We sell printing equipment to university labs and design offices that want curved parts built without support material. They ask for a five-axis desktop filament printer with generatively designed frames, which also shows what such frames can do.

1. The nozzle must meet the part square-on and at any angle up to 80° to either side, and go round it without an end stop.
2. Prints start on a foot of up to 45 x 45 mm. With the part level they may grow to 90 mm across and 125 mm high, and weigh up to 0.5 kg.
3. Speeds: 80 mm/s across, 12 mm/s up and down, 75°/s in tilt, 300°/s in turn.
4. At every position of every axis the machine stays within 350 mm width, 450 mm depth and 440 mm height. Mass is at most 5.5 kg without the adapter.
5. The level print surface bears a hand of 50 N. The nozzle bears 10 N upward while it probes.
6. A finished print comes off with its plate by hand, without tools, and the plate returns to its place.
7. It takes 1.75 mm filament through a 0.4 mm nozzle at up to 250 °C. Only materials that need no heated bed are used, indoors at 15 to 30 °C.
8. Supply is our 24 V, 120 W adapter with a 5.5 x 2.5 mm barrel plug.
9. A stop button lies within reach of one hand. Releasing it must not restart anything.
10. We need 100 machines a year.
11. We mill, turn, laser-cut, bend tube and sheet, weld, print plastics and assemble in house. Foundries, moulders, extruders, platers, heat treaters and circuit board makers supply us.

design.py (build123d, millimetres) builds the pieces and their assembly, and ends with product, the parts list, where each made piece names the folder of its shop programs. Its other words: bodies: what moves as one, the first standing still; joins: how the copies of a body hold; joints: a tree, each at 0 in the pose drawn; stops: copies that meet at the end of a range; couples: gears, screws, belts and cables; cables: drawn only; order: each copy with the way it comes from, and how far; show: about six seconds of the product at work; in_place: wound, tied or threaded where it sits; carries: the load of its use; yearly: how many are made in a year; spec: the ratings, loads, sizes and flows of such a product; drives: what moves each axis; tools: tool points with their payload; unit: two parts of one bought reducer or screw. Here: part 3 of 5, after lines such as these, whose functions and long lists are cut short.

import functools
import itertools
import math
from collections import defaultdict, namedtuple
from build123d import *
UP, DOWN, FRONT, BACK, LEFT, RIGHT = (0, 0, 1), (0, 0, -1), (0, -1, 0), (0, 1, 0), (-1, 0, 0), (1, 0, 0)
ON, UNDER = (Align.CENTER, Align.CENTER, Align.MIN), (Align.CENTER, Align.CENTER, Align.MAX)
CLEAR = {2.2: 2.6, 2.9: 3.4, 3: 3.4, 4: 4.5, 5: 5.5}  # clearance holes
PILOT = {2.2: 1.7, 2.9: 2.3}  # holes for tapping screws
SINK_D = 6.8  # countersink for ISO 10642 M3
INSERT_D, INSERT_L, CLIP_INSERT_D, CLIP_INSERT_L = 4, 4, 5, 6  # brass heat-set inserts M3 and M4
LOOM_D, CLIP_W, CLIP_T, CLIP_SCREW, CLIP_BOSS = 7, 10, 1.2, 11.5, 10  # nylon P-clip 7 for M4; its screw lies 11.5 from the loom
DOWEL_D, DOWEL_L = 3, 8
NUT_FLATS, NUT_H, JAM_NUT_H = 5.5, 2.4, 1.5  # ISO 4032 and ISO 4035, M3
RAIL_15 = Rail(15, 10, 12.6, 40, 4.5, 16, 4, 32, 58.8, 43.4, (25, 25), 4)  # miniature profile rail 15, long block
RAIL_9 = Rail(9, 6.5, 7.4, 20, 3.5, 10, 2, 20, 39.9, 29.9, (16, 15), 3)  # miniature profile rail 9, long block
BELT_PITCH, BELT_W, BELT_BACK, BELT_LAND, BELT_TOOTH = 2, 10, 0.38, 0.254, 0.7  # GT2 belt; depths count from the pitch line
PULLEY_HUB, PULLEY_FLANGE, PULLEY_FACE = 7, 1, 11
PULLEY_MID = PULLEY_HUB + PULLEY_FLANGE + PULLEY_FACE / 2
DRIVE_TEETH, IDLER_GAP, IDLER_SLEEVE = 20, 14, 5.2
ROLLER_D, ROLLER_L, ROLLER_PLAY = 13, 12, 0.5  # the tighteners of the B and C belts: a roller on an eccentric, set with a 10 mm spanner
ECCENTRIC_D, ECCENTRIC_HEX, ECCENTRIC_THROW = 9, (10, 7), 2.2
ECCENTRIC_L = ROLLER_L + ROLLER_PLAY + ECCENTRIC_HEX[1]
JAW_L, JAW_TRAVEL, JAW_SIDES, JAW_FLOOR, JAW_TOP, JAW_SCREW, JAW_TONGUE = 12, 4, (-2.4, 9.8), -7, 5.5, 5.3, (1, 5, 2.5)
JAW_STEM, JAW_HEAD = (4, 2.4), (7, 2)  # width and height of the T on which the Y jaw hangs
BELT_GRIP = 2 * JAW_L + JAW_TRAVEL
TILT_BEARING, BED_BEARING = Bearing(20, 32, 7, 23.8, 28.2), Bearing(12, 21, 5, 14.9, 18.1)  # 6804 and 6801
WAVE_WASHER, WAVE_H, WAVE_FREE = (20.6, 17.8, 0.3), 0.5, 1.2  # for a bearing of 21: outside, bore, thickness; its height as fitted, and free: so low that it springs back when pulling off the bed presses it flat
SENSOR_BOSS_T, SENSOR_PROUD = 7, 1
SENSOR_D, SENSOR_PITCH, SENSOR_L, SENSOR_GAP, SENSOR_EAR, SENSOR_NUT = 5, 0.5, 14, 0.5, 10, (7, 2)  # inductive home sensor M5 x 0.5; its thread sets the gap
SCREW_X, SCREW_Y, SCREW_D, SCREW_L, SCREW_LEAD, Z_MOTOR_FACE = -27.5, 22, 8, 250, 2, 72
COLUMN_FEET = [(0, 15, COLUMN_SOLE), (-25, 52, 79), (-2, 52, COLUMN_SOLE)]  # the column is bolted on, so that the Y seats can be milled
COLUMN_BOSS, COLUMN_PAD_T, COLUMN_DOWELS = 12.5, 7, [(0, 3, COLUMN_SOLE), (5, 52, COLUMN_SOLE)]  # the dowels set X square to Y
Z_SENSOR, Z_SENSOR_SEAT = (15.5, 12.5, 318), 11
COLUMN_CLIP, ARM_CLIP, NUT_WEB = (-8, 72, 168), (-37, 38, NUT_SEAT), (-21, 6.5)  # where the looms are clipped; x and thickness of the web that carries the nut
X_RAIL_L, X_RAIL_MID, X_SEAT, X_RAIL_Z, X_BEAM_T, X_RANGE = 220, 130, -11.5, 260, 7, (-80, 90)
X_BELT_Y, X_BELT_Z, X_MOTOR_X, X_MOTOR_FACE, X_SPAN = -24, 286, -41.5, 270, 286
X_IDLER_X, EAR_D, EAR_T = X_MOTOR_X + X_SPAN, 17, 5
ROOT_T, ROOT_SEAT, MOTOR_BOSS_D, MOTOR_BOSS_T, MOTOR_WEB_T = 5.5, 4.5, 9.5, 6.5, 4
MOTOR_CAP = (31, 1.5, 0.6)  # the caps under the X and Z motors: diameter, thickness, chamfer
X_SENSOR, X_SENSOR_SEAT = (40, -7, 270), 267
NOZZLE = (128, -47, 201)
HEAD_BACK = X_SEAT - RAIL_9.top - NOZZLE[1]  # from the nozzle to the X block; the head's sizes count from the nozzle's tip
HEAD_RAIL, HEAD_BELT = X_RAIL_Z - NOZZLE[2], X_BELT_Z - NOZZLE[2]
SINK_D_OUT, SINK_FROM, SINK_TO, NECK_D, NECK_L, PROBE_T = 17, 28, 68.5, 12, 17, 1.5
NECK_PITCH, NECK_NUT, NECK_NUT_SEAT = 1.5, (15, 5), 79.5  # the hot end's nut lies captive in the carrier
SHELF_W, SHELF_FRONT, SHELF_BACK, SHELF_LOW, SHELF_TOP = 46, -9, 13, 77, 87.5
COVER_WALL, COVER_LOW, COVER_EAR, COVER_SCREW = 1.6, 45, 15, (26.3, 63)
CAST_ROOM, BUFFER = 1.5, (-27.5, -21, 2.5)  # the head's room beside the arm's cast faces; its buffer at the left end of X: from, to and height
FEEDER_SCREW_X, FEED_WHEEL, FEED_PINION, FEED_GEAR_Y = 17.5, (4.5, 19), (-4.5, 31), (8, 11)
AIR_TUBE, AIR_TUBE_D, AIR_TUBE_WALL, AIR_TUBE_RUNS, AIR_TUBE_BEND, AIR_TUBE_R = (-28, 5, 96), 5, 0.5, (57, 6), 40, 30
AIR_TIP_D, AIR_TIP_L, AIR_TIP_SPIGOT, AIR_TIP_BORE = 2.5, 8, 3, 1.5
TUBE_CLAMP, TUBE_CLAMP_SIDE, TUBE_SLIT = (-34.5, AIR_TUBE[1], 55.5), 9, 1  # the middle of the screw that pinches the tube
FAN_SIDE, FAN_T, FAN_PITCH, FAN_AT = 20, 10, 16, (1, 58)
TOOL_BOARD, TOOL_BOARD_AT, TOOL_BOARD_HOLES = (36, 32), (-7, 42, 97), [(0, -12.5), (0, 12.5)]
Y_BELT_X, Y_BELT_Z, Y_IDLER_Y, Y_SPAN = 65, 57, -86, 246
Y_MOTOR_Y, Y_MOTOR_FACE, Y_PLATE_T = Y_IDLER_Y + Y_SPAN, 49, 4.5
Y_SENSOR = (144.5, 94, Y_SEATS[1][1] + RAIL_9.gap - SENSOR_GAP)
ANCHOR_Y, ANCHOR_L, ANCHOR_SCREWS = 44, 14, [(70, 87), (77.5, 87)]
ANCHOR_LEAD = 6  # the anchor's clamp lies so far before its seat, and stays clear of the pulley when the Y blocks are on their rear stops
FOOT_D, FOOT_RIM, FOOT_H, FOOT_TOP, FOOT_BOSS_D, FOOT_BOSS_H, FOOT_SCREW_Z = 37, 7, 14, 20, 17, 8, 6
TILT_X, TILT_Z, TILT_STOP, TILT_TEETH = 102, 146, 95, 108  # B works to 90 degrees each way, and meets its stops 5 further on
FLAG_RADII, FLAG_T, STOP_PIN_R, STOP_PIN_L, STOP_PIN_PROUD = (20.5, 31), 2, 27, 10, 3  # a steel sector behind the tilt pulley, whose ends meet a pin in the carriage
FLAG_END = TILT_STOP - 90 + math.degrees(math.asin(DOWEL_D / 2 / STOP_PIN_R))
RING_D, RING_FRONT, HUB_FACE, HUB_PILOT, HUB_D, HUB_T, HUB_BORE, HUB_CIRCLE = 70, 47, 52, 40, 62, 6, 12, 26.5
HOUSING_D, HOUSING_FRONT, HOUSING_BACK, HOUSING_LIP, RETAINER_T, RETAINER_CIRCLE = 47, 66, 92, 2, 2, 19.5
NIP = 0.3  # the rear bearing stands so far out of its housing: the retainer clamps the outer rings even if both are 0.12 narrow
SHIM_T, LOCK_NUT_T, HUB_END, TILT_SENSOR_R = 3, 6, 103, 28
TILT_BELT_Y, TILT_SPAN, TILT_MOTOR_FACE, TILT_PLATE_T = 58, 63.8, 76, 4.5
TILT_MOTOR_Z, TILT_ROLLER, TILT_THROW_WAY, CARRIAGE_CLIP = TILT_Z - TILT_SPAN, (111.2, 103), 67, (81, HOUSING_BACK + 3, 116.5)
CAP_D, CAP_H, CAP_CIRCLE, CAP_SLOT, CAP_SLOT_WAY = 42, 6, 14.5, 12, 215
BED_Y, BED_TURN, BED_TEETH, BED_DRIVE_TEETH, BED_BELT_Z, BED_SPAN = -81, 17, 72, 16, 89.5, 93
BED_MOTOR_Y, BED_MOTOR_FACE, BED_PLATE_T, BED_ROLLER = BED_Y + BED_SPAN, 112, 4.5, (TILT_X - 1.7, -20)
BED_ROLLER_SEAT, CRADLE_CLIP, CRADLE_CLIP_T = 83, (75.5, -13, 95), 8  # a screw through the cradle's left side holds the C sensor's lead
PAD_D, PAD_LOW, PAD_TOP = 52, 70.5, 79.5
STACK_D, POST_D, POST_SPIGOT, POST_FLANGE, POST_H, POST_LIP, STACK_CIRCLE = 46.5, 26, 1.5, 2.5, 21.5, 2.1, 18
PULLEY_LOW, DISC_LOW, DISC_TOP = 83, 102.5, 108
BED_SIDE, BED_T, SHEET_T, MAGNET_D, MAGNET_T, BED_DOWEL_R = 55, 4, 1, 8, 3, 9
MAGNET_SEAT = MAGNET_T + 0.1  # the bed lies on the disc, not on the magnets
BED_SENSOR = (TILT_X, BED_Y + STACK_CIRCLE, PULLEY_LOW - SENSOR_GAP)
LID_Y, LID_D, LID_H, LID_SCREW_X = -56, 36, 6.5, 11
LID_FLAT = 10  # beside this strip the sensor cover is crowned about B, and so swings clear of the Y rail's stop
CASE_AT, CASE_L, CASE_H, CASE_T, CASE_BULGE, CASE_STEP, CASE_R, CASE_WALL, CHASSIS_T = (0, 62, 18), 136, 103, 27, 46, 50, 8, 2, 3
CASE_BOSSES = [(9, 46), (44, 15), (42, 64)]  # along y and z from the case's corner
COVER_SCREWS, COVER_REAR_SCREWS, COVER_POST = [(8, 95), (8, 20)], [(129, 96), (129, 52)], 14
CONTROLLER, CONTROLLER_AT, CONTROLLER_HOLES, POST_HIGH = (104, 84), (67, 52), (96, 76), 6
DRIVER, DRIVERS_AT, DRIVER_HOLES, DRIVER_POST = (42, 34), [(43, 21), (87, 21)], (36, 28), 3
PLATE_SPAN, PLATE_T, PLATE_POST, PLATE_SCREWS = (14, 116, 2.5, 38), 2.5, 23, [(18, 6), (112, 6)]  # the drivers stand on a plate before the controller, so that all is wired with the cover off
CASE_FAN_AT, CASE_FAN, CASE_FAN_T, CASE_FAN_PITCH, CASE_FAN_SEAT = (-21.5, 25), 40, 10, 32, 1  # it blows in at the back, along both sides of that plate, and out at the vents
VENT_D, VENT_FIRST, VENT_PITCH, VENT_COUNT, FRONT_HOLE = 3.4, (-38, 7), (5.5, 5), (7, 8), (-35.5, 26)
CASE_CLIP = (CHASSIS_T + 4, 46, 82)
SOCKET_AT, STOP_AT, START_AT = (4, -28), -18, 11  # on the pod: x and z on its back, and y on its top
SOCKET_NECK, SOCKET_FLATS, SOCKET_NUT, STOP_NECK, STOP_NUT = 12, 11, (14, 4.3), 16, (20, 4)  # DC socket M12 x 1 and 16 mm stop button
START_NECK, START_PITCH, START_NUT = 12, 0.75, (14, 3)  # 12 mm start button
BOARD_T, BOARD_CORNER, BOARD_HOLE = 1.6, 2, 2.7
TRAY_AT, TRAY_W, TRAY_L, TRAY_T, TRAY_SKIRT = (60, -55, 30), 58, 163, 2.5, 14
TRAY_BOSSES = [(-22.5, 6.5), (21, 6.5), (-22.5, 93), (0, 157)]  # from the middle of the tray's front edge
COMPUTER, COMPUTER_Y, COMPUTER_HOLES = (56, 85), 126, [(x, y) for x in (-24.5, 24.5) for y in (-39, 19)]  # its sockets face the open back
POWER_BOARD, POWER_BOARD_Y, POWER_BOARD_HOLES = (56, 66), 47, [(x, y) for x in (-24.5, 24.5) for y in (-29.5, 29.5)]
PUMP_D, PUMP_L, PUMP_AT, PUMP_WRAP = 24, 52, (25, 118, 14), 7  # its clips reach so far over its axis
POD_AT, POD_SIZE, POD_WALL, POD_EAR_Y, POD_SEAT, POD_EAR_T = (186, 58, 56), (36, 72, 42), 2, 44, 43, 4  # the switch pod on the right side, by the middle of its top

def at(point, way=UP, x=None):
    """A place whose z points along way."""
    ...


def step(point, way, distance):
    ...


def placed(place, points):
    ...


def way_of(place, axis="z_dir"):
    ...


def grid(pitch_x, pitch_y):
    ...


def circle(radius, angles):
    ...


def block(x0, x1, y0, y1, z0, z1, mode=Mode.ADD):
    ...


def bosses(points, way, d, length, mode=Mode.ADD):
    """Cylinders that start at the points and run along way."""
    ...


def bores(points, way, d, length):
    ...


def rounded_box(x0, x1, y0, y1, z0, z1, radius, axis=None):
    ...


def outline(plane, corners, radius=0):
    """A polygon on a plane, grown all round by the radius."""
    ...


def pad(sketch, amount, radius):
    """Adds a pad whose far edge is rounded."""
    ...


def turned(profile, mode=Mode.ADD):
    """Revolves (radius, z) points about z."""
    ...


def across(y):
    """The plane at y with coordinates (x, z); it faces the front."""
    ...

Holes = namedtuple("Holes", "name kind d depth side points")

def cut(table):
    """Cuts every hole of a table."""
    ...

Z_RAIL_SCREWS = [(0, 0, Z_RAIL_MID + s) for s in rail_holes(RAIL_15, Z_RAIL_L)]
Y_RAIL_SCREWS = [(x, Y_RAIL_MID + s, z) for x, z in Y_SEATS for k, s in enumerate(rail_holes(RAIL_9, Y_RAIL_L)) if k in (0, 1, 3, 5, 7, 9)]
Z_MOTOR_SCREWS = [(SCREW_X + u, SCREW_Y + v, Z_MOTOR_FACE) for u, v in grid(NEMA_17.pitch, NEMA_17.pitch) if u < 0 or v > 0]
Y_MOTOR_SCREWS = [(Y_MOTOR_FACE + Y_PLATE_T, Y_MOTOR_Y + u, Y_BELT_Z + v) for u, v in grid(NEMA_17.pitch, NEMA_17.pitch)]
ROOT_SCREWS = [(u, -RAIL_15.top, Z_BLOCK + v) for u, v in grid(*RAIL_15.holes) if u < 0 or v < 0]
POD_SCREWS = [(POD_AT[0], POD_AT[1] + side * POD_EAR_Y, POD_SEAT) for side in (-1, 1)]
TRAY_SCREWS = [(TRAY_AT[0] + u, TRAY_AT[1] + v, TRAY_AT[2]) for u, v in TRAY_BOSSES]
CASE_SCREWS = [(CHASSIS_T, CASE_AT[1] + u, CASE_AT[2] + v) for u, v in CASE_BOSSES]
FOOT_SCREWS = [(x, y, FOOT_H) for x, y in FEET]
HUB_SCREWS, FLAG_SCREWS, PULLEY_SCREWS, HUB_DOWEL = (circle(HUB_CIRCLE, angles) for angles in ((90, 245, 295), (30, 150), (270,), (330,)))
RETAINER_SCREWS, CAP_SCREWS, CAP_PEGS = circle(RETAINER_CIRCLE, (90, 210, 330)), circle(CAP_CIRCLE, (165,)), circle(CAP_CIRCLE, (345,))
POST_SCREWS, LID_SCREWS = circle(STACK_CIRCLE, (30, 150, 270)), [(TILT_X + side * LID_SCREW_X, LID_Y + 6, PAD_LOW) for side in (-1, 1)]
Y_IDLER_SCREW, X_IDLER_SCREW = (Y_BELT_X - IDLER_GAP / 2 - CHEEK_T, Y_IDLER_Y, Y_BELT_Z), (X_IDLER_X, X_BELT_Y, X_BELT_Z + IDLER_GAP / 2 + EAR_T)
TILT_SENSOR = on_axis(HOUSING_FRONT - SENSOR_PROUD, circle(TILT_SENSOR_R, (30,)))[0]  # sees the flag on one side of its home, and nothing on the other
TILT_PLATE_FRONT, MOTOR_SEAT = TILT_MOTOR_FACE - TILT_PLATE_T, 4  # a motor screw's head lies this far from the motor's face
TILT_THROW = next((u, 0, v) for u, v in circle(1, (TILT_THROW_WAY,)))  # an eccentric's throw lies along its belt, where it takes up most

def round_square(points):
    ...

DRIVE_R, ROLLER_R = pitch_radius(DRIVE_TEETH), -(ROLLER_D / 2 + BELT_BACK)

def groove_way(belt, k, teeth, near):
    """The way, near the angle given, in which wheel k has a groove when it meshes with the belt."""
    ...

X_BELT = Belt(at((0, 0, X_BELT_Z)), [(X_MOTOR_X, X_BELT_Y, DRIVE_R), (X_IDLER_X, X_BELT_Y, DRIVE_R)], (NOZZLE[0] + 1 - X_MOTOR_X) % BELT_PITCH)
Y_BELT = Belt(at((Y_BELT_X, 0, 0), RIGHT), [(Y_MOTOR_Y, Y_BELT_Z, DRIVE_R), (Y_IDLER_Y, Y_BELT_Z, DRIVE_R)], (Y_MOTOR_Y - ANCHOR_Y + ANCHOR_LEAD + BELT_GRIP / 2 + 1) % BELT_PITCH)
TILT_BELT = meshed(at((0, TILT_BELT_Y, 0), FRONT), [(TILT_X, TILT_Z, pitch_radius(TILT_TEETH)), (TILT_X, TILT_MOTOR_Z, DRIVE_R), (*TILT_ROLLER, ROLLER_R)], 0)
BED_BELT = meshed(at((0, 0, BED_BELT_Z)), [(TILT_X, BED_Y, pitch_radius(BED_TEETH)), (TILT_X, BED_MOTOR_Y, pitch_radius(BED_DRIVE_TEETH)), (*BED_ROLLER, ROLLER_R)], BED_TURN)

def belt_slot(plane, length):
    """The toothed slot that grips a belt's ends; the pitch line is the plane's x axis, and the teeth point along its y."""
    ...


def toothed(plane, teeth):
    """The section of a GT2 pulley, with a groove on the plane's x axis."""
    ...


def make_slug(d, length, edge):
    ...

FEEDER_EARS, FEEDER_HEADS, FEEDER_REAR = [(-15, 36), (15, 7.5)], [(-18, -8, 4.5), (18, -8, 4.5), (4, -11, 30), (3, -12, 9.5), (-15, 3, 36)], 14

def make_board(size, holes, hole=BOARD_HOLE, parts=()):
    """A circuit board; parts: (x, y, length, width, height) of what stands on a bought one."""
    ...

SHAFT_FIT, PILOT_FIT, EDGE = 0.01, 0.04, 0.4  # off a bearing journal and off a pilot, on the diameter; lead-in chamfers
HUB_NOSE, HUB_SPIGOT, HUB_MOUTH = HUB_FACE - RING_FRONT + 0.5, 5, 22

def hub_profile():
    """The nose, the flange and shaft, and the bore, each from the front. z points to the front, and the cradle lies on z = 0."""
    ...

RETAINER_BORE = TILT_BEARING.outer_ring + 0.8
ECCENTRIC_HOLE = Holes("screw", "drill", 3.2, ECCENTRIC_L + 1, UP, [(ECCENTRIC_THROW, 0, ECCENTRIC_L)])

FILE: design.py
def make_eccentric():
    """The journal stands on z = 0 and the hexagon on top of it; the screw's hole lies toward x."""
    flats, high = ECCENTRIC_HEX
    with BuildPart() as eccentric:
        turned([(0, 0), (ECCENTRIC_D / 2 - EDGE / 2, 0), (ECCENTRIC_D / 2, EDGE / 2), (ECCENTRIC_D / 2, ECCENTRIC_L - high), (0, ECCENTRIC_L - high)])
        with BuildSketch(Plane.XY.offset(ECCENTRIC_L)):
            RegularPolygon(flats / 2, 6, major_radius=False)
        extrude(amount=-high)
        cut([ECCENTRIC_HOLE])
    return eccentric.part


def make_bearing_retainer():
    with BuildPart() as retainer:
        with BuildSketch():
            Circle(HOUSING_D / 2)
            Circle(RETAINER_BORE / 2, mode=Mode.SUBTRACT)
            with Locations(*RETAINER_SCREWS):
                Circle(CLEAR[3] / 2, mode=Mode.SUBTRACT)
        extrude(amount=-RETAINER_T)
    return retainer.part


FLAG_HOLES = Holes("screws", "sink", CLEAR[3], FLAG_T + 1, UP, [(*p, FLAG_T) for p in FLAG_SCREWS])


def make_tilt_flag():
    inner, outer = FLAG_RADII
    with BuildPart() as flag:
        with BuildSketch():
            Circle(outer)
            Circle(inner, mode=Mode.SUBTRACT)
            Polygon((0, 0), *circle(2 * outer, (FLAG_END, 90, 180 - FLAG_END)), align=None, mode=Mode.INTERSECT)
        extrude(amount=FLAG_T)
        cut([FLAG_HOLES])
    return flag.part


POST_HOLES = [Holes("screws", "sink", CLEAR[3], POST_FLANGE + 1, UP, [(*p, POST_FLANGE) for p in POST_SCREWS]),
              Holes("sensor", "drill", SENSOR_D + 0.5, POST_FLANGE + 1, UP, [(0, STACK_CIRCLE, POST_FLANGE)])]


def post_profile():
    """The pilot and the flange from below, the barrel from above, and the bore from below."""
    pilot, flange, barrel, seat, lip = (POST_D - PILOT_FIT) / 2, STACK_D / 2, POST_D / 2, BED_BEARING.outside / 2, BED_BEARING.outer_ring / 2 + 0.2
    return ([(pilot - EDGE, -POST_SPIGOT), (pilot, EDGE - POST_SPIGOT), (pilot, 0), (flange, 0), (flange, POST_FLANGE)],
            [(barrel - EDGE, POST_H), (barrel, POST_H - EDGE), (barrel, POST_FLANGE)],
            [(seat + EDGE, -POST_SPIGOT), (seat, EDGE - POST_SPIGOT), (seat, POST_H - POST_LIP), (lip, POST_H - POST_LIP), (lip, POST_H)])


def make_bed_post():
    foot, barrel, bore = post_profile()
    with BuildPart() as post:
        turned(foot + barrel[::-1] + bore[::-1])
        cut(POST_HOLES)
    return post.part


DISC_T, SPINDLE_SHOULDER, SPINDLE_END, PULLEY_BORE = DISC_TOP - DISC_LOW, PAD_TOP + POST_H - POST_LIP - WAVE_H - DISC_LOW, PAD_TOP - POST_SPIGOT + 0.8 - DISC_LOW, POST_D + 1.2
# dowels and magnets both repeat at half a turn, and all magnets of a piece face one way, so the bed holds either way round
MAGNETS, DISC_SCREWS = circle(STACK_CIRCLE, [a + b for a in range(0, 360, 90) for b in (30, 60)]), circle(STACK_CIRCLE, range(0, 360, 90))
BED_DOWELS, HOME_PIN = circle(BED_DOWEL_R, (0, 180)), (0, STACK_CIRCLE)
SPINDLE_TAP = Holes("end screw", "tap", 5, 10.5, DOWN, [(0, 0, SPINDLE_END)])
SPINDLE_HOLES = [Holes("magnets", "seat", MAGNET_D + 0.1, MAGNET_SEAT, UP, [(*p, DISC_T) for p in MAGNETS]),
                 Holes("pulley screws", "sink", CLEAR[3], DISC_T + 1, UP, [(*p, DISC_T) for p in DISC_SCREWS]),
                 Holes("dowels", "ream", DOWEL_D - 0.02, DISC_T + 2, UP, [(*p, DISC_T) for p in BED_DOWELS])]


def spindle_profile():
    disc, pilot, shoulder, shaft = STACK_D / 2, PULLEY_BORE / 2 - 0.15, BED_BEARING.inner_ring / 2 - 0.45, (BED_BEARING.bore - SHAFT_FIT) / 2
    return [(shaft - EDGE, SPINDLE_END), (shaft, SPINDLE_END + EDGE), (shaft, SPINDLE_SHOULDER), (shoulder, SPINDLE_SHOULDER), (shoulder, -1), (pilot, -1), (pilot, 0), (disc, 0), (disc, DISC_T - EDGE), (disc - EDGE, DISC_T)]


def make_bed_spindle():
    with BuildPart() as spindle:
        turned([(0, SPINDLE_END), *spindle_profile(), (0, DISC_T)])
        cut([SPINDLE_TAP, *SPINDLE_HOLES])
    return spindle.part


BED_HOLES = [Holes("magnets", "seat", MAGNET_D + 0.1, MAGNET_SEAT, DOWN, [(*p, 0) for p in MAGNETS]), Holes("dowels", "ream", DOWEL_D + 0.03, BED_T + 1, DOWN, [(*p, 0) for p in BED_DOWELS])]
BED_CORNER, SHEET_SIDE = 1, BED_SIDE - 1


def make_bed_plate():
    with BuildPart() as plate:
        with BuildSketch():
            RectangleRounded(BED_SIDE, BED_SIDE, BED_CORNER)
        extrude(amount=BED_T)
        cut(BED_HOLES)
    return plate.part


def make_print_sheet():
    with BuildPart() as sheet:
        with BuildSketch():
            RectangleRounded(SHEET_SIDE, SHEET_SIDE, BED_CORNER)
        extrude(amount=SHEET_T)
    return sheet.part

def make_air_tube():
    """It starts at its top, runs down, and bends toward x."""
    first, last = AIR_TUBE_RUNS
    with BuildPart() as tube:
        with BuildLine(Plane.XZ) as path:
            run = Line((0, 0), (0, -first))
            bend = JernArc(run @ 1, run % 1, AIR_TUBE_R, AIR_TUBE_BEND)
            PolarLine((AIR_TUBE_R * (1 - math.cos(math.radians(AIR_TUBE_BEND))), -first - AIR_TUBE_R * math.sin(math.radians(AIR_TUBE_BEND))), last, AIR_TUBE_BEND - 90)
        with BuildSketch():
            Circle(AIR_TUBE_D / 2)
            Circle(AIR_TUBE_D / 2 - AIR_TUBE_WALL, mode=Mode.SUBTRACT)
        sweep(path=path.wire())
    return tube.part


def air_tip_profile():
    """From the mouth to the spigot's end; the tube's end lies on z = 0."""
    spigot = AIR_TUBE_D / 2 - AIR_TUBE_WALL - 0.025
    return [(AIR_TIP_D / 2, AIR_TIP_L), (AIR_TUBE_D / 2, 1), (AIR_TUBE_D / 2, 0), (spigot, 0), (spigot, 0.3 - AIR_TIP_SPIGOT), (spigot - 0.3, -AIR_TIP_SPIGOT)]


def make_air_tip():
    with BuildPart() as tip:
        turned([(AIR_TIP_BORE / 2, AIR_TIP_L), *air_tip_profile(), (AIR_TIP_BORE / 2, -AIR_TIP_SPIGOT)])
    return tip.part


def make_power_board():
    return make_board(POWER_BOARD, POWER_BOARD_HOLES)


def make_tool_board():
    return make_board(TOOL_BOARD, TOOL_BOARD_HOLES)


# ---------------------------------------------------------------- printed pieces
def make_foot():
    r = FOOT_D / 2
    with BuildPart() as foot:
        turned([(4.2, 0), (r - 0.5, 0), (r, 0.5), (r, FOOT_RIM), (FOOT_TOP / 2, FOOT_H), (CLEAR[4] / 2, FOOT_H), (CLEAR[4] / 2, FOOT_SCREW_Z), (4.2, FOOT_SCREW_Z)])
    return foot.part


TILT_PULLEY_BACK = HUB_FACE - HOUSING_FRONT + 1.5
FLAG_SEAT = TILT_PULLEY_BACK + FLAG_T


def make_tilt_pulley():
    """In the hub's coordinates."""
    with BuildPart() as pulley:
        extrude(toothed(Plane.XY.offset(-0.5), TILT_TEETH), -PULLEY_FACE)
        bosses([(0, 0, TILT_PULLEY_BACK)], UP, RING_D, PULLEY_FLANGE)
        bores([(0, 0, -HUB_T)], UP, HUB_D + 0.6, HUB_T)
        bores([(0, 0, FLAG_SEAT)], DOWN, 2 * FLAG_RADII[1] + 0.6, FLAG_T)  # the flag and the stop pin lie in this recess
        Hole(HUB_PILOT / 2 + 0.15)
        bores([(*p, 0) for p in FLAG_SCREWS], DOWN, CLEAR[3], 14)
        cut([Holes("screw", "sink", CLEAR[3], HUB_T, DOWN, [(*p, FLAG_SEAT) for p in PULLEY_SCREWS])])
    return pulley.part


def make_bed_pulley():
    high = DISC_LOW - PULLEY_LOW
    with BuildPart() as pulley:
        extrude(toothed(Plane.XY, BED_TEETH), high)
        Cylinder(STACK_D / 2, PULLEY_FLANGE, align=ON)
        bosses([(0, 0, high)], DOWN, STACK_D, 4)
        Hole(PULLEY_BORE / 2)
        bores([(*p, high) for p in DISC_SCREWS], DOWN, INSERT_D, INSERT_L + 2)
        bores([(*HOME_PIN, 0)], UP, DOWEL_D + 0.1, DOWEL_L)  # the home sensor's steel pin
    return pulley.part


CAP_SEAT = 3


def make_hub_cap():
    with BuildPart() as cap:
        Cylinder(CAP_D / 2, CAP_H, align=ON)
        fillet(cap.edges().group_by(Axis.Z)[-1], 1.2)
        Cylinder(HUB_MOUTH / 2, CAP_H - 1.5, align=ON, mode=Mode.SUBTRACT)
        extrude(outline(Plane.XY, circle(9, (CAP_SLOT_WAY,)) + circle(CAP_D, (CAP_SLOT_WAY,)), CAP_SLOT / 2), CAP_H, mode=Mode.SUBTRACT)  # way out for the C axis's leads
        bosses([(*p, 0) for p in CAP_PEGS], DOWN, 3, 2.5)
        with Locations(*[(*p, CAP_H) for p in CAP_SCREWS]):
            CounterBoreHole(CLEAR[3] / 2, 3.05, CAP_H - CAP_SEAT)
    return cap.part


def make_hub_liner():
    """A slit bush that keeps the C axis's leads off the metal; it goes on over them once their plugs are through, and its barb springs over the ledge in the hub's mouth."""
    r, end, barb = HUB_BORE / 2, HUB_FACE - HUB_END, hub_profile()[2][1][1] + 0.3
    with BuildPart() as liner:
        turned([(r - 1.1, end - 0.5), (r - 0.1, end - 1.5), (r + 2, end - 1.5), (r + 2, end), (r - 0.15, end), (r - 0.15, barb), (r + 0.5, barb), (r + 0.5, barb + 0.6), (r - 0.3, barb + 3), (r - 1.1, barb + 3)])
        block(0, HUB_BORE, -1.8, 1.8, end - 2, barb + 4, Mode.SUBTRACT)
    return liner.part


def make_x_motor_cap():
    return make_slug(*MOTOR_CAP)


def make_sensor_cover():
    screws = [(x - TILT_X, y - LID_Y, -LID_H) for x, y, _ in LID_SCREWS]
    with BuildPart() as cover:
        Cylinder(LID_D / 2, LID_H, align=UNDER)
        fillet(cover.edges().group_by(Axis.Z)[0], LID_H - 2)
        with Locations(at((0, 0, TILT_Z - PAD_LOW), FRONT)):
            Cylinder(math.hypot(TILT_Z - PAD_LOW + LID_H, LID_FLAT / 2), 2 * LID_D, mode=Mode.INTERSECT)
        extrude(outline(Plane.XY, [(0, BED_SENSOR[1] - LID_Y), (0, LID_D)], 4.5), 0.9 - LID_H, mode=Mode.SUBTRACT)  # room for the sensor and the bend of its wires
        bores(screws, UP, CLEAR[3], LID_H)
        for x, y, _ in screws:
            extrude(outline(Plane.XY.offset(-CAP_SEAT), [(x, y), (2 * x, 2 * y)], 3.1), -LID_H, mode=Mode.SUBTRACT)
    return cover.part


# A belt's clamp and jaw are drawn on a plane whose x is the pitch line, whose y is the way of the teeth, and whose z is the open side of the slot
ANCHOR_SEAT, JAW_END, JAW_PLAY = 7, BELT_GRIP / 2, 0.3
ANCHOR_CLAMP, HEAD_CLAMP = Plane((0, -ANCHOR_LEAD - JAW_END, DRIVE_R), FRONT, RIGHT), Plane((0, X_BELT_Y - DRIVE_R - NOZZLE[1], HEAD_BELT), RIGHT, UP)


def grip(start, end):
    """A block with the toothed slot and the way for the draw screw."""
    with BuildPart(mode=Mode.PRIVATE) as gripping:
        block(start, end, *JAW_SIDES, JAW_FLOOR, JAW_TOP)
        extrude(belt_slot(Plane.XY.offset(-BELT_W / 2 - 0.2), BELT_GRIP), BELT_W + 1, dir=UP, mode=Mode.SUBTRACT)
        bores([(start, JAW_SCREW, 0)], RIGHT, CLEAR[3], end - start)
    return gripping.part


def belt_clamp(plane):
    """Adds the fixed clamp to the piece, and clears the jaw's way and the groove for its tongue."""
    with BuildPart(mode=Mode.PRIVATE) as room:
        block(-JAW_END, JAW_END + 1, JAW_SIDES[0], JAW_SIDES[1] + JAW_PLAY, JAW_FLOOR, JAW_TOP)
        block(-JAW_TRAVEL / 2, JAW_END + 1, JAW_TONGUE[0] - JAW_PLAY, JAW_TONGUE[1] + JAW_PLAY, JAW_FLOOR - JAW_TONGUE[2] - JAW_PLAY, JAW_FLOOR)
    add(plane.location * room.part, mode=Mode.SUBTRACT)
    add(plane.location * grip(-JAW_END, -JAW_TRAVEL / 2))


def make_belt_jaw():
    with BuildPart() as jaw:
        add(grip(JAW_TRAVEL / 2, JAW_END))
        block(JAW_TRAVEL / 2, JAW_END, *JAW_TONGUE[:2], JAW_FLOOR - JAW_TONGUE[2], JAW_FLOOR)
        bores([(JAW_END, JAW_SCREW, 0)], LEFT, INSERT_D, INSERT_L + 1)
    return jaw.part


def tee(start, end, play):
    """The T on which the Y jaw hangs, or with play the slot for it."""
    middle, (stem, stem_high), (head, head_high) = (JAW_FLOOR + JAW_TOP) / 2, JAW_STEM, JAW_HEAD
    with BuildPart(mode=Mode.PRIVATE) as tongue:
        block(start, end, JAW_SIDES[0], JAW_SIDES[0] - stem_high, middle - stem / 2 - play, middle + stem / 2 + play)
        block(start, end, JAW_SIDES[0] - stem_high + play, JAW_SIDES[0] - stem_high - head_high - play, middle - head / 2 - play, middle + head / 2 + play)
    return tongue.part


def make_anchor_jaw():
    with BuildPart() as jaw:
        add([grip(JAW_TRAVEL / 2, JAW_END), tee(JAW_TRAVEL / 2, JAW_END, 0)])
        bores([(JAW_END, JAW_SCREW, 0)], LEFT, INSERT_D, INSERT_L + 1)
    return jaw.part


def make_belt_anchor():
    """Its slot and its jaw's open to the right, where there is room for a hand."""
    screws = [(x - Y_BELT_X, -ANCHOR_L, z - Y_BELT_Z) for x, z in ANCHOR_SCREWS]
    middle, high, roof = (screws[0][0] + screws[1][0]) / 2, screws[0][2], DRIVE_R - JAW_SIDES[0] + JAW_PLAY
    with BuildPart() as anchor:
        add(rounded_box(JAW_FLOOR, JAW_TOP, -ANCHOR_LEAD - BELT_GRIP, 0, roof, roof + 7, 1, Axis.Y))
        extrude(outline(across(0), [(JAW_FLOOR + 3.5, roof + 6), (JAW_TOP - 1, roof + 6), (middle + 4, high - 3), (middle - 4, high - 3)], 3), ANCHOR_L)
        bosses([(middle, 0, high)], FRONT, 17, ANCHOR_L)
        add(ANCHOR_CLAMP.location * tee(-JAW_TRAVEL / 2, JAW_END + 1, JAW_PLAY), mode=Mode.SUBTRACT)
        add(ANCHOR_CLAMP.location * grip(-JAW_END, -JAW_TRAVEL / 2))
        block(JAW_FLOOR, JAW_TOP, -ANCHOR_LEAD - JAW_L, -ANCHOR_LEAD, roof - JAW_PLAY, roof + 1)
        bores(screws, BACK, CLEAR[3], ANCHOR_L)
        bores(screws, BACK, 6.1, ANCHOR_L - ANCHOR_SEAT)
    return anchor.part


CARRIER_SEAT, CARRIER_BOSS, FEEDER_SEAT = HEAD_BACK - 3.5, SINK_TO + PROBE_T, SHELF_TOP - 5
CARRIER_SCREWS = [(u, CARRIER_SEAT, HEAD_RAIL + v) for u, v in grid(*RAIL_9.holes)]
CARRIER_FRONT, CARRIER_LOW, LIP_LOW, LIP_BACK = 11.5, COVER_LOW + COVER_WALL + 0.4, 42, HEAD_BACK + 8.5
PUSH_SCREW = (6, HEAD_BACK + 4, HEAD_RAIL - RAIL_9.block_wide / 2)  # its tip presses the X block up against the carrier's shoulder
COVER_INSERT, COVER_PEG = (COVER_SCREW[0], COVER_EAR, COVER_SCREW[1]), (-20.5, COVER_EAR, COVER_SCREW[1])  # one screw, clear of the air tube, and a peg
FEEDER_SCREWS = [(side * FEEDER_SCREW_X, 0, FEEDER_SEAT) for side in (-1, 1)]
TOOL_BOARD_POSTS = [(TOOL_BOARD_AT[0] + u, TOOL_BOARD_AT[1], TOOL_BOARD_AT[2] + v) for u, v in TOOL_BOARD_HOLES]
HEAD_CLIP = (TOOL_BOARD_AT[0] + CLIP_SCREW, TOOL_BOARD_AT[1] + 26, TOOL_BOARD_AT[2] - LOOM_D / 2 - CLIP_T)  # in line with the loom's plug
HEAD_PIN = tuple(s - n - shift for s, n, shift in zip(X_SENSOR, NOZZLE, (X_RANGE[0], 0, -SENSOR_GAP)))  # the steel pin that the X sensor finds


def nut_pocket(point, way, flats, deep):
    with BuildSketch(Plane(at(point, way)), mode=Mode.PRIVATE) as hexagon:
        RegularPolygon(flats / 2 + 0.15, 6, major_radius=False)
    extrude(hexagon.sketch, deep, mode=Mode.SUBTRACT)


def make_head_carrier():
    """A solid block from the X block to the hot end's shelf; it grips the X block's face and both its sides."""
    half, post_y, (clip_x, clip_y, _) = JAW_END, TOOL_BOARD_AT[1] - 2, HEAD_CLIP
    (pinch_x, pinch_y, pinch_z), jaw, lip_top = TUBE_CLAMP, TUBE_CLAMP_SIDE / 2, PUSH_SCREW[2] - 0.5
    with BuildPart() as carrier:
        add(rounded_box(-half, half, CARRIER_FRONT, HEAD_BACK, CARRIER_LOW, SHELF_LOW, 1, Axis.Y))
        add(rounded_box(-half, half, COVER_EAR + 1, LIP_BACK, LIP_LOW, lip_top, 1, Axis.Y))
        block(-half, half, HEAD_BACK - 1, LIP_BACK - 1, HEAD_RAIL + RAIL_9.block_wide / 2, SHELF_LOW)  # shoulder
        add(rounded_box(-COVER_SCREW[0] - 4, COVER_SCREW[0] + 4, COVER_EAR, HEAD_BACK, COVER_SCREW[1] - 4.5, COVER_SCREW[1] + 4.5, 2, Axis.Y))
        block(-COVER_SCREW[0] - 4, BUFFER[0], HEAD_BACK - CAST_ROOM, HEAD_BACK, COVER_SCREW[1] - 4.5, COVER_SCREW[1] + 4.5, Mode.SUBTRACT)
        block(*BUFFER[:2], HEAD_BACK, HEAD_BACK + BUFFER[2], COVER_SCREW[1] - 4.5, COVER_SCREW[1] + 4.5)  # it meets the X rail's milled stop
        add(rounded_box(-SHELF_W / 2, SHELF_W / 2, SHELF_FRONT, SHELF_BACK, SHELF_LOW, SHELF_TOP, 2.5, Axis.Z))
        block(-half, half, SHELF_FRONT, HEAD_BACK, CARRIER_BOSS, SHELF_LOW + 1)
        # clamp of the air tube
        add(rounded_box(pinch_x - 3.5, AIR_TUBE[0] + jaw, pinch_y - jaw, pinch_y + jaw, pinch_z - jaw, pinch_z + jaw, 1.5, Axis.Z))
        block(AIR_TUBE[0] - 2, AIR_TUBE[0] + jaw, pinch_y, COVER_EAR + 5, pinch_z - jaw, pinch_z + jaw)
        bores([(*AIR_TUBE[:2], pinch_z - jaw)], UP, AIR_TUBE_D + 0.1, TUBE_CLAMP_SIDE)
        block(pinch_x - 4, AIR_TUBE[0], pinch_y - TUBE_SLIT / 2, pinch_y + TUBE_SLIT / 2, pinch_z - jaw, pinch_z + jaw, Mode.SUBTRACT)
        bores([step(TUBE_CLAMP, FRONT, jaw)], BACK, CLEAR[3], TUBE_CLAMP_SIDE)
        block(-half, -JAW_TRAVEL / 2, SHELF_BACK - 0.2, HEAD_CLAMP.origin.Y, SHELF_LOW, SHELF_TOP)  # backs the belt's clamp
        add(rounded_box(-28, 8, HEAD_BACK - 3, post_y, CARRIER_BOSS + 1, SHELF_LOW + 2, 2, Axis.Z))  # bridge over the rail
        bosses([HEAD_PIN], UP, 7, DOWEL_L + 1)
        add(rounded_box(TOOL_BOARD_AT[0] - 5, TOOL_BOARD_AT[0] + 5, post_y - 4, post_y, SHELF_LOW - 3, TOOL_BOARD_POSTS[1][2] + 4, 2, Axis.Y))
        extrude(outline(Plane.XY.offset(SHELF_LOW - 1), [(clip_x - 2, post_y - 5), (clip_x, clip_y)], CLIP_BOSS / 2 + 0.5), 4.5)  # arm for the loom's clip
        bosses([HEAD_CLIP], DOWN, CLIP_BOSS, HEAD_CLIP[2] - SHELF_LOW)
        bores([HEAD_CLIP], DOWN, CLIP_INSERT_D, CLIP_INSERT_L + 2)
        bosses(TOOL_BOARD_POSTS, FRONT, 5.5, 2)
        bores(TOOL_BOARD_POSTS, FRONT, PILOT[2.2], 6)
        bores([HEAD_PIN], UP, DOWEL_D + 0.1, DOWEL_L)
        belt_clamp(HEAD_CLAMP)
        bores(CARRIER_SCREWS, BACK, CLEAR[3], 4)
        bores(CARRIER_SCREWS, FRONT, 6.1, CARRIER_SEAT - CARRIER_FRONT)
        bores([(*PUSH_SCREW[:2], lip_top)], DOWN, CLEAR[3], lip_top - LIP_LOW)
        nut_pocket((*PUSH_SCREW[:2], lip_top), DOWN, NUT_FLATS, NUT_H)
        bores([COVER_INSERT], BACK, INSERT_D, INSERT_L + 2)
        bores([COVER_PEG], BACK, 2.8, 4)
        bores(FEEDER_SCREWS, UP, CLEAR[3], 6)
        bores(FEEDER_SCREWS, DOWN, 6.1, FEEDER_SEAT - SHELF_LOW)
        bores([(0, 0, CARRIER_BOSS)], UP, NECK_D + 0.3, SHELF_TOP - CARRIER_BOSS)
        nut_pocket((0, 0, NECK_NUT_SEAT), UP, NECK_NUT[0], SHELF_TOP - NECK_NUT_SEAT)
    return carrier.part


FAN_PLACE = (SHELF_W / 2 - COVER_WALL, *FAN_AT)
FAN_SCREWS = [(SHELF_W / 2, FAN_AT[0] + s * FAN_PITCH / 2, FAN_AT[1] - s * FAN_PITCH / 2) for s in (-1, 1)]
EAR_THICK, CLIP_LOW, CLIP_TOP, TUBE_SEAT = 2.5, 69, 88, AIR_TUBE_D + 0.2


def make_head_cover():
    half, front, top, wall = SHELF_W / 2, SHELF_FRONT - 0.4 - COVER_WALL, SHELF_LOW - 0.3, COVER_WALL
    with BuildPart() as cover:
        add(rounded_box(-half, half, front, COVER_EAR + 5, COVER_LOW, top + 5, 3))
        add(rounded_box(-19.5, 19.5, front - 10, 0, COVER_LOW + 0.5, top - 4.5, 3))
        for y, wide, low, high in ((front + 1.2, SHELF_W - 1.6, COVER_LOW + 0.7, top - 0.5), (front - 4.5, 38.6, COVER_LOW + 0.8, top - 4.7)):  # the nose blends into the sides
            with BuildSketch(across(y)), Locations((0, (low + high) / 2)):
                RectangleRounded(wide, high - low, 3)
        loft()
        add(rounded_box(wall - half, half - wall, front + wall, COVER_EAR + 5, COVER_LOW + wall, top + 5, 1.4), mode=Mode.SUBTRACT)
        add(rounded_box(wall - 19.5, 19.5 - wall, front - 10 + wall, 0, COVER_LOW + 0.5 + wall, top - 4.5 - wall, 1.4), mode=Mode.SUBTRACT)
        block(-half - 1, half + 1, front - 1, COVER_EAR + 6, top, top + 6, Mode.SUBTRACT)
        block(-half - 1, half + 1, COVER_EAR, COVER_EAR + 6, COVER_LOW - 1, top, Mode.SUBTRACT)
        block(0, half + 1, SHELF_BACK, COVER_EAR, HEAD_BELT - IDLER_GAP / 2 - EAR_T - 1 - CAST_ROOM, top, Mode.SUBTRACT)  # notch for the fork of the X idler
        extrude(outline(across(COVER_EAR), [COVER_INSERT[::2], (half + 3, COVER_INSERT[2])], 4), EAR_THICK)
        bosses([COVER_PEG], FRONT, 4.6, 4)
        bosses([COVER_PEG], BACK, 2.5, 3)
        add(rounded_box(AIR_TUBE[0] - 4.5, -half - 0.3, AIR_TUBE[1] - 4.5, AIR_TUBE[1] + 4.5, CLIP_LOW, CLIP_TOP, 1.5, Axis.Z))  # guide of the air tube
        block(-half - 1, 0.5 - half, AIR_TUBE[1] - 2.5, AIR_TUBE[1] + 2.5, CLIP_LOW, top)
        add(rounded_box(18.5, 22.5, front - 9, front + 1, COVER_LOW + 6, top - 11, 1))
        bores([(*AIR_TUBE[:2], CLIP_LOW)], UP, TUBE_SEAT, CLIP_TOP - CLIP_LOW)
        extrude(outline(Plane.XY.offset(COVER_LOW - 1), [(0, 0), (0, COVER_EAR + 5)], SINK_D_OUT / 2 + 0.7), wall + 1.5, mode=Mode.SUBTRACT)
        bores([COVER_INSERT], FRONT, CLEAR[3], EAR_THICK)
        bores([FAN_PLACE], RIGHT, FAN_SIDE - 4, wall)  # the fan's inlet
        bores(FAN_SCREWS, LEFT, CLEAR[2.2], wall)
    return cover.part


CONTROLLER_POSTS = [(-POST_HIGH, CONTROLLER_AT[0] + u, CONTROLLER_AT[1] + v) for u, v in grid(*CONTROLLER_HOLES)]
DRIVER_FACE = -PLATE_POST - PLATE_T - DRIVER_POST
DRIVER_POSTS = [(DRIVER_FACE, y + u, z + v) for y, z in DRIVERS_AT for u, v in grid(*DRIVER_HOLES)]
PLATE_SEATS = [(-PLATE_POST, y, z) for y, z in PLATE_SCREWS]
CASE_FAN_SCREWS = [(CASE_FAN_AT[0] + u, CASE_L, CASE_FAN_AT[1] + v) for u, v in grid(CASE_FAN_PITCH, CASE_FAN_PITCH)]
COVER_FLOOR, LOOM_NOTCH = 2.5, (17, 22, 9)
CHASSIS_WINDOWS = [([(8, 30), (8, 36)], 4.5), ([(8, 60), (8, 82)], 4.5), ([(127.5, 64), (127.5, 84)], 4.5), ([(80, 6.5), (96, 6.5)], 3.5)]  # ends and half width


def case_body(inset):
    """The stepped case, drawn in by inset, and running on past its open side."""
    left, bulge, top, ledge = inset - CASE_T, inset - CASE_BULGE, CASE_H - inset, CASE_STEP - inset
    with BuildPart(mode=Mode.PRIVATE) as body:
        with BuildSketch(across(inset)) as section:
            Polygon((20, inset), (20, top), (left, top), (left, ledge), (bulge, ledge), (bulge, inset), align=None)
            fillet([v for v in section.vertices() if v.X < 0 and (v.X, v.Y) != (left, ledge)], CASE_R - inset)
            fillet([v for v in section.vertices() if (v.X, v.Y) == (left, ledge)], CASE_R + 1 + inset)
        extrude(amount=2 * inset - CASE_L)
        fillet([e for face in body.faces().filter_by(Axis.Y) for e in face.edges() if e.center().X < 19], CASE_R - 1.5 - inset)
    return body.part


def make_case_cover():
    with BuildPart() as cover:
        add(case_body(0))
        with BuildPart(mode=Mode.SUBTRACT):
            add(case_body(CASE_WALL))
            bores([(-COVER_POST, y, z) for y, z in COVER_SCREWS], LEFT, 9.5, CASE_BULGE)
            bores([(0, y, z) for y, z in COVER_REAR_SCREWS], LEFT, 11, 10)
            bores(CASE_FAN_SCREWS, FRONT, 7, CASE_WALL + CASE_FAN_SEAT)
        block(0, 21, -1, CASE_L + 1, -1, CASE_H + 1, Mode.SUBTRACT)
        bores([(-COVER_POST, y, z) for y, z in COVER_SCREWS], LEFT, CLEAR[3], COVER_FLOOR)
        bores([(-COVER_POST - COVER_FLOOR, y, z) for y, z in COVER_SCREWS], LEFT, 6.1, CASE_BULGE)
        bores([(0, y, z) for y, z in COVER_REAR_SCREWS], LEFT, INSERT_D, INSERT_L + 2)
        vents = [(VENT_FIRST[0] + i * VENT_PITCH[0], VENT_FIRST[1] + j * VENT_PITCH[1]) for i in range(VENT_COUNT[0]) for j in range(VENT_COUNT[1])]
        bores([(x, -1, z) for x, z in vents if math.dist((x, z), FRONT_HOLE) > 6.5], BACK, VENT_D, CASE_WALL + 2)
        bores([(FRONT_HOLE[0], -1, FRONT_HOLE[1])], BACK, 7, CASE_WALL + 2)
        with BuildSketch(across(CASE_L + 1)), Locations(CASE_FAN_AT):  # the fan's grille
            for radius, mode in ((18, Mode.ADD), (14.5, Mode.SUBTRACT), (13.3, Mode.ADD), (9.8, Mode.SUBTRACT)):
                Circle(radius, mode=mode)
            for angle in (45, -45):
                Rectangle(CASE_FAN, 2, rotation=angle, mode=Mode.SUBTRACT)
        extrude(amount=CASE_WALL + CASE_FAN_SEAT + 1, mode=Mode.SUBTRACT)
        bores(CASE_FAN_SCREWS, FRONT, CLEAR[3], CASE_WALL + CASE_FAN_SEAT)
        y, long, wide = LOOM_NOTCH
        extrude(outline(Plane.XY.offset(CASE_H + 1), [(wide / 2 - long, y + 1), (5, y + 1)], wide / 2), -CASE_WALL - 3, mode=Mode.SUBTRACT)
    return cover.part


def make_case_chassis():
    with BuildPart() as chassis:
        add(rounded_box(0, CHASSIS_T, 0, CASE_L, 0, CASE_H, CASE_R - 1.5, Axis.X))
        bosses([(0, y, z) for y, z in COVER_SCREWS], LEFT, 8, COVER_POST)
        bosses(CONTROLLER_POSTS, RIGHT, 7, POST_HIGH)
        bosses(PLATE_SEATS, RIGHT, 7, PLATE_POST)
        bores(PLATE_SEATS, RIGHT, PILOT[2.9], 9)
        bores([(-COVER_POST, y, z) for y, z in COVER_SCREWS], RIGHT, INSERT_D, INSERT_L + 2)
        bores(CONTROLLER_POSTS, RIGHT, PILOT[2.9], POST_HIGH + CHASSIS_T)
        bosses([CASE_CLIP], LEFT, CLIP_BOSS, CASE_CLIP[0])
        bores([CASE_CLIP], LEFT, CLIP_INSERT_D, CASE_CLIP[0])
        bores([(0, y, z) for y, z in CASE_BOSSES + COVER_REAR_SCREWS], RIGHT, CLEAR[3], CHASSIS_T)
        for ends, half in CHASSIS_WINDOWS:
            extrude(outline(Plane.YZ, ends, half), CHASSIS_T, mode=Mode.SUBTRACT)
    return chassis.part


def make_driver_plate():
    with BuildPart() as plate:
        add(rounded_box(-PLATE_POST - PLATE_T, -PLATE_POST, *PLATE_SPAN, 2, Axis.X))
        bosses(DRIVER_POSTS, RIGHT, 5.5, DRIVER_POST)
        bores(DRIVER_POSTS, RIGHT, PILOT[2.2], DRIVER_POST + PLATE_T)
        bores(PLATE_SEATS, LEFT, CLEAR[2.9], PLATE_T)
    return plate.part


def make_switch_pod():
    """The stop and start buttons face up beside the table, so that they are pressed against the desk. It is open below."""
    (x, y, high), wall = (POD_SIZE[0] / 2, POD_SIZE[1] / 2, POD_SIZE[2]), POD_WALL
    ears = [(0, side * POD_EAR_Y, POD_SEAT - POD_AT[2]) for side in (-1, 1)]
    with BuildPart() as pod:
        pad(outline(Plane.XY.offset(-high), round_square(grid(2 * x - 8, 2 * y - 8)), 4), high, 2)
        extrude(outline(Plane.XY.offset(ears[0][2]), [p[:2] for p in ears], 5), POD_EAR_T)
        add(rounded_box(wall - x, x - wall, wall - y, y - wall, -high, -wall, 2, Axis.Z), mode=Mode.SUBTRACT)
        bores(ears, UP, CLEAR[3], POD_EAR_T)
        bores([(0, STOP_AT, 0)], DOWN, STOP_NECK + 0.3, wall)
        bores([(0, START_AT, 0)], DOWN, START_NECK + 0.3, wall)
        with BuildSketch(across(y)), Locations(SOCKET_AT):
            Circle(SOCKET_NECK / 2 + 0.15)
            Rectangle(2 * SOCKET_NECK, SOCKET_FLATS + 0.3, mode=Mode.INTERSECT)
        extrude(amount=wall, mode=Mode.SUBTRACT)
        extrude(outline(Plane.YZ.offset(-x), [(-20, 3 - high), (12, 3 - high)], 9), wall, mode=Mode.SUBTRACT)  # way out for the leads
    return pod.part


TRAY_FACE = -TRAY_T - 3.5
TRAY_POSTS = [(u, y + v, TRAY_FACE) for y, holes in ((COMPUTER_Y, COMPUTER_HOLES), (POWER_BOARD_Y, POWER_BOARD_HOLES)) for u, v in holes]


def make_board_tray():
    half, (x, y, z), mouth = TRAY_W / 2, PUMP_AT, math.sqrt(PUMP_D**2 / 4 - PUMP_WRAP**2)
    with BuildPart() as tray:
        add(rounded_box(-half, half, 0, TRAY_L, -TRAY_T, 0, 3, Axis.Z))
        with BuildPart():  # the skirt at the front
            extrude(outline(Plane.YZ, [(0, 0), (0, -TRAY_SKIRT), (8, -TRAY_SKIRT), (12, -TRAY_SKIRT + 1), (12, 0)]), half, both=True)
            fillet(edges().filter_by(Axis.Z).group_by(Axis.Y)[0], 3)
            block(2 - half, half - 2, 2, 13, -TRAY_SKIRT, -TRAY_T, Mode.SUBTRACT)
        for clip in (y - 12, y + 12):  # clips of the pump
            with BuildSketch(across(clip)):
                with Locations((x, z)):
                    Circle(PUMP_D / 2 + 1.8)
                with Locations((x - 3, 2)):
                    Rectangle(12, 4)
                with Locations((x, z)):
                    Circle(PUMP_D / 2, mode=Mode.SUBTRACT)
                    Polygon((-mouth, PUMP_WRAP), (mouth, PUMP_WRAP), (mouth + 10, PUMP_WRAP + 10), (-mouth - 10, PUMP_WRAP + 10), align=None, mode=Mode.SUBTRACT)  # its flanks lead the pump in
            extrude(amount=3, both=True)
        for way in (-1, 1):  # its end stops
            block(x - 5, half, y + way * (PUMP_L / 2 + 0.4), y + way * (PUMP_L / 2 + 2.4), 0, 6)
        bosses(TRAY_POSTS, UP, 5.5, 4)
        bores(TRAY_POSTS, UP, PILOT[2.2], -TRAY_FACE)
        with Locations(*[at((u, v, -TRAY_T), DOWN) for u, v in TRAY_BOSSES]):  # sunk heads stay clear of the pins on the boards' backs
            CounterSinkHole(CLEAR[3] / 2, SINK_D / 2, TRAY_T, 90)
    return tray.part


# ---------------------------------------------------------------- where the pieces stand
HEAD, CASE, TRAY, HUB = Pos(NOZZLE), Pos(CASE_AT), Pos(TRAY_AT), at((TILT_X, HUB_FACE, TILT_Z), FRONT)
FEEDER, POST, ANCHOR = HEAD * Pos(0, 0, SHELF_TOP), Pos(TILT_X, BED_Y, PAD_TOP), Pos(Y_BELT_X, ANCHOR_Y, Y_BELT_Z)
BED_PULLEY, SPINDLE, BED = (Location((TILT_X, BED_Y, z), (0, 0, BED_TURN)) for z in (PULLEY_LOW, DISC_LOW, DISC_TOP))
Z_MOTOR, X_MOTOR, Y_MOTOR = at((SCREW_X, SCREW_Y, Z_MOTOR_FACE)), at((X_MOTOR_X, X_BELT_Y, X_MOTOR_FACE)), at((Y_MOTOR_FACE, Y_MOTOR_Y, Y_BELT_Z), RIGHT)
B_MOTOR, C_MOTOR = at((TILT_X, TILT_MOTOR_FACE, TILT_MOTOR_Z), FRONT), at((TILT_X, BED_MOTOR_Y, BED_MOTOR_FACE), DOWN, LEFT)
FEED_MOTOR, FEED_SHAFT = FEEDER * at((FEED_PINION[0], FEEDER_REAR, FEED_PINION[1]), FRONT), FEEDER * at((FEED_WHEEL[0], 0, FEED_WHEEL[1]), FRONT)

# each motor's shaft stands so that its pulley meshes with the belt
X_SHAFT, Y_SHAFT, B_SHAFT, C_SHAFT = (at(tuple(motor.position), way_of(motor), groove_way(belt, wheel, teeth, near)) for motor, belt, wheel, teeth, near in (
    (X_MOTOR, X_BELT, 0, DRIVE_TEETH, 225), (Y_MOTOR, Y_BELT, 0, DRIVE_TEETH, 90), (B_MOTOR, TILT_BELT, 1, DRIVE_TEETH, 180), (C_MOTOR, BED_BELT, 1, BED_DRIVE_TEETH, 90)))
X_PULLEY, Y_PULLEY, B_PULLEY, C_PULLEY = (shaft * Pos(0, 0, belt - PULLEY_MID) for shaft, belt in (
    (X_SHAFT, X_BELT_Z - X_MOTOR_FACE), (Y_SHAFT, Y_BELT_X - Y_MOTOR_FACE), (B_SHAFT, TILT_MOTOR_FACE - TILT_BELT_Y), (C_SHAFT, BED_MOTOR_FACE - BED_BELT_Z)))
X_IDLER, Y_IDLER = at((X_IDLER_X, X_BELT_Y, X_BELT_Z), UP, groove_way(X_BELT, 1, DRIVE_TEETH, 0)), at((Y_BELT_X, Y_IDLER_Y, Y_BELT_Z), RIGHT, groove_way(Y_BELT, 1, DRIVE_TEETH, 0))
B_ECCENTRIC, C_ECCENTRIC = at((TILT_ROLLER[0], TILT_PLATE_FRONT - ECCENTRIC_L, TILT_ROLLER[1]), BACK, TILT_THROW), at((*BED_ROLLER, BED_ROLLER_SEAT), UP, FRONT)
B_ROLLER, C_ROLLER = (place * Pos(0, 0, ROLLER_PLAY / 2) for place in (B_ECCENTRIC, C_ECCENTRIC))
X_JAW, Y_JAW = HEAD * HEAD_CLAMP.location, ANCHOR * ANCHOR_CLAMP.location
B_BEARINGS = [at((TILT_X, y, TILT_Z), BACK) for y in (HOUSING_FRONT + HOUSING_LIP, HOUSING_BACK + NIP - TILT_BEARING.wide)]
C_BEARINGS = [POST * Pos(0, 0, z) for z in (POST_H - POST_LIP - WAVE_H - BED_BEARING.wide, -POST_SPIGOT)]
HOUSING_END = B_BEARINGS[1] * Pos(0, 0, TILT_BEARING.wide)
CONTROLLER_PLACE, DRIVER_PLACES = CASE * at((-POST_HIGH, *CONTROLLER_AT), LEFT), [CASE * at((DRIVER_FACE, *p), LEFT) for p in DRIVERS_AT]
COMPUTER_PLACE, POWER_PLACE = (TRAY * at((0, y, TRAY_FACE), DOWN, LEFT) for y in (COMPUTER_Y, POWER_BOARD_Y))
CASE_FAN_PLACE, POD = CASE * at((CASE_FAN_AT[0], CASE_L - CASE_WALL - CASE_FAN_SEAT, CASE_FAN_AT[1]), FRONT), Pos(POD_AT)
SOCKET, STOP, START = POD * at((SOCKET_AT[0], POD_SIZE[1] / 2, SOCKET_AT[1]), BACK), POD * Pos(0, STOP_AT, 0), POD * Pos(0, START_AT, 0)
TOOL_BOARD_PLACE, PUMP, FAN = HEAD * at(TOOL_BOARD_AT, BACK, LEFT), TRAY * at(PUMP_AT, FRONT), HEAD * at(FAN_PLACE, RIGHT)
SENSORS = [at(X_SENSOR), at(Y_SENSOR), at(Z_SENSOR, RIGHT), at(TILT_SENSOR, FRONT), at(BED_SENSOR)]
SENSOR_NUTS = [at((*X_SENSOR[:2], X_SENSOR_SEAT), DOWN), at(step(Y_SENSOR, DOWN, SENSOR_PROUD + SENSOR_BOSS_T), UP, BACK), at((Z_SENSOR_SEAT, *Z_SENSOR[1:]), LEFT),
               at(step(TILT_SENSOR, BACK, SENSOR_PROUD + SENSOR_BOSS_T), FRONT), at((*BED_SENSOR[:2], PAD_LOW))]
# each loom that moves is clipped at both ends: two on the column, then on the arm, the head, the case and the carriage
LOOM_CLIPS = [at(COLUMN_CLIP, RIGHT, FRONT), at(step(COLUMN_CLIP, RIGHT, 2 * CLIP_T), RIGHT), at(ARM_CLIP, DOWN), HEAD * at(HEAD_CLIP), CASE * at(CASE_CLIP, RIGHT, (0, 1, -1)), at(CARRIAGE_CLIP, BACK, (-1, 0, -1))]
LEAD_CLIP_PLACE = at(step(CRADLE_CLIP, RIGHT, CRADLE_CLIP_T), RIGHT, (0, -1, 2))
SET_SCREW_L, WASHER, ROLLER_WASHER, AIR_TUBE_AIM, LINER_FROM = 4, (15, 5.3, 2), (9, 3.2, 0.8), -10, 50
AIR_TUBE_PLACE = HEAD * Location(AIR_TUBE, (0, 0, AIR_TUBE_AIM))
AIR_TIP = AIR_TUBE_PLACE * Pos(AIR_TUBE_R, 0, -AIR_TUBE_RUNS[0]) * Rot(0, -AIR_TUBE_BEND, 0) * at((-AIR_TUBE_R, 0, -AIR_TUBE_RUNS[1]), DOWN)

# Standard parts by name: which they are, the body that they move with, the way they come from, their seats, and for a captive nut the way of its corners
Fixing = namedtuple("Fixing", "standard body way points lift corners", defaults=(0, None))
FIXINGS = {
    "Foot screw": Fixing("ISO4762 M4x14", "frame", DOWN, FOOT_SCREWS, FOOT_H - FOOT_SCREW_Z),
    "Column dowel": Fixing("ISO2338 3x8", "frame", UP, COLUMN_DOWELS, -DOWEL_L / 2),
    "Column screw": Fixing("ISO4762 M5x16", "frame", DOWN, COLUMN_FEET, COLUMN_PAD_T),
    "Z rail screw": Fixing("ISO4762 M3x12", "frame", FRONT, Z_RAIL_SCREWS, RAIL_15.high - RAIL_15.sink),
    "Y rail screw": Fixing("ISO4762 M3x8", "frame", UP, Y_RAIL_SCREWS, RAIL_9.high - RAIL_9.sink),
    "Z motor screw": Fixing("ISO4762 M3x8", "frame", UP, Z_MOTOR_SCREWS, MOTOR_SEAT),
    "Y motor screw": Fixing("ISO10642 M3x8", "frame", RIGHT, Y_MOTOR_SCREWS),
    "Y idler screw": Fixing("ISO10642 M3x25", "frame", LEFT, [Y_IDLER_SCREW]),
    "Tray screw": Fixing("ISO10642 M3x8", "frame", DOWN, TRAY_SCREWS, TRAY_T),
    "Tray board screw": Fixing("TAPPING 2.2x6.5", "frame", DOWN, placed(TRAY, TRAY_POSTS), BOARD_T),
    "Chassis screw": Fixing("ISO4762 M3x8", "frame", LEFT, CASE_SCREWS, CHASSIS_T),
    "Chassis insert": Fixing("INSERT M3x4", "frame", LEFT, placed(CASE, [(-COVER_POST, *p) for p in COVER_SCREWS])),
    "Controller screw": Fixing("TAPPING 2.9x9.5", "frame", LEFT, placed(CASE, CONTROLLER_POSTS), BOARD_T),
    "Driver screw": Fixing("TAPPING 2.2x6.5", "frame", LEFT, placed(CASE, DRIVER_POSTS), BOARD_T),
    "Driver plate screw": Fixing("TAPPING 2.9x9.5", "frame", LEFT, placed(CASE, PLATE_SEATS), PLATE_T),
    "Case fan screw": Fixing("ISO7380 M3x16", "frame", BACK, placed(CASE, CASE_FAN_SCREWS)),
    "Case fan nut": Fixing("ISO4032 M3", "frame", FRONT, placed(CASE, CASE_FAN_SCREWS), CASE_WALL + CASE_FAN_SEAT + CASE_FAN_T),
    "Pod screw": Fixing("ISO4762 M3x10", "frame", UP, POD_SCREWS, POD_EAR_T),
    "Case insert": Fixing("INSERT M3x4", "frame", RIGHT, placed(CASE, [(0, *p) for p in COVER_REAR_SCREWS])),
    "Case front screw": Fixing("ISO4762 M3x6", "frame", LEFT, placed(CASE, [(-COVER_POST, *p) for p in COVER_SCREWS]), COVER_FLOOR),
    "Case rear screw": Fixing("ISO4762 M3x6", "frame", RIGHT, placed(CASE, [(0, *p) for p in COVER_REAR_SCREWS]), CHASSIS_T),
    "Arm screw": Fixing("ISO4762 M3x8", "arm", FRONT, ROOT_SCREWS, ROOT_SEAT),
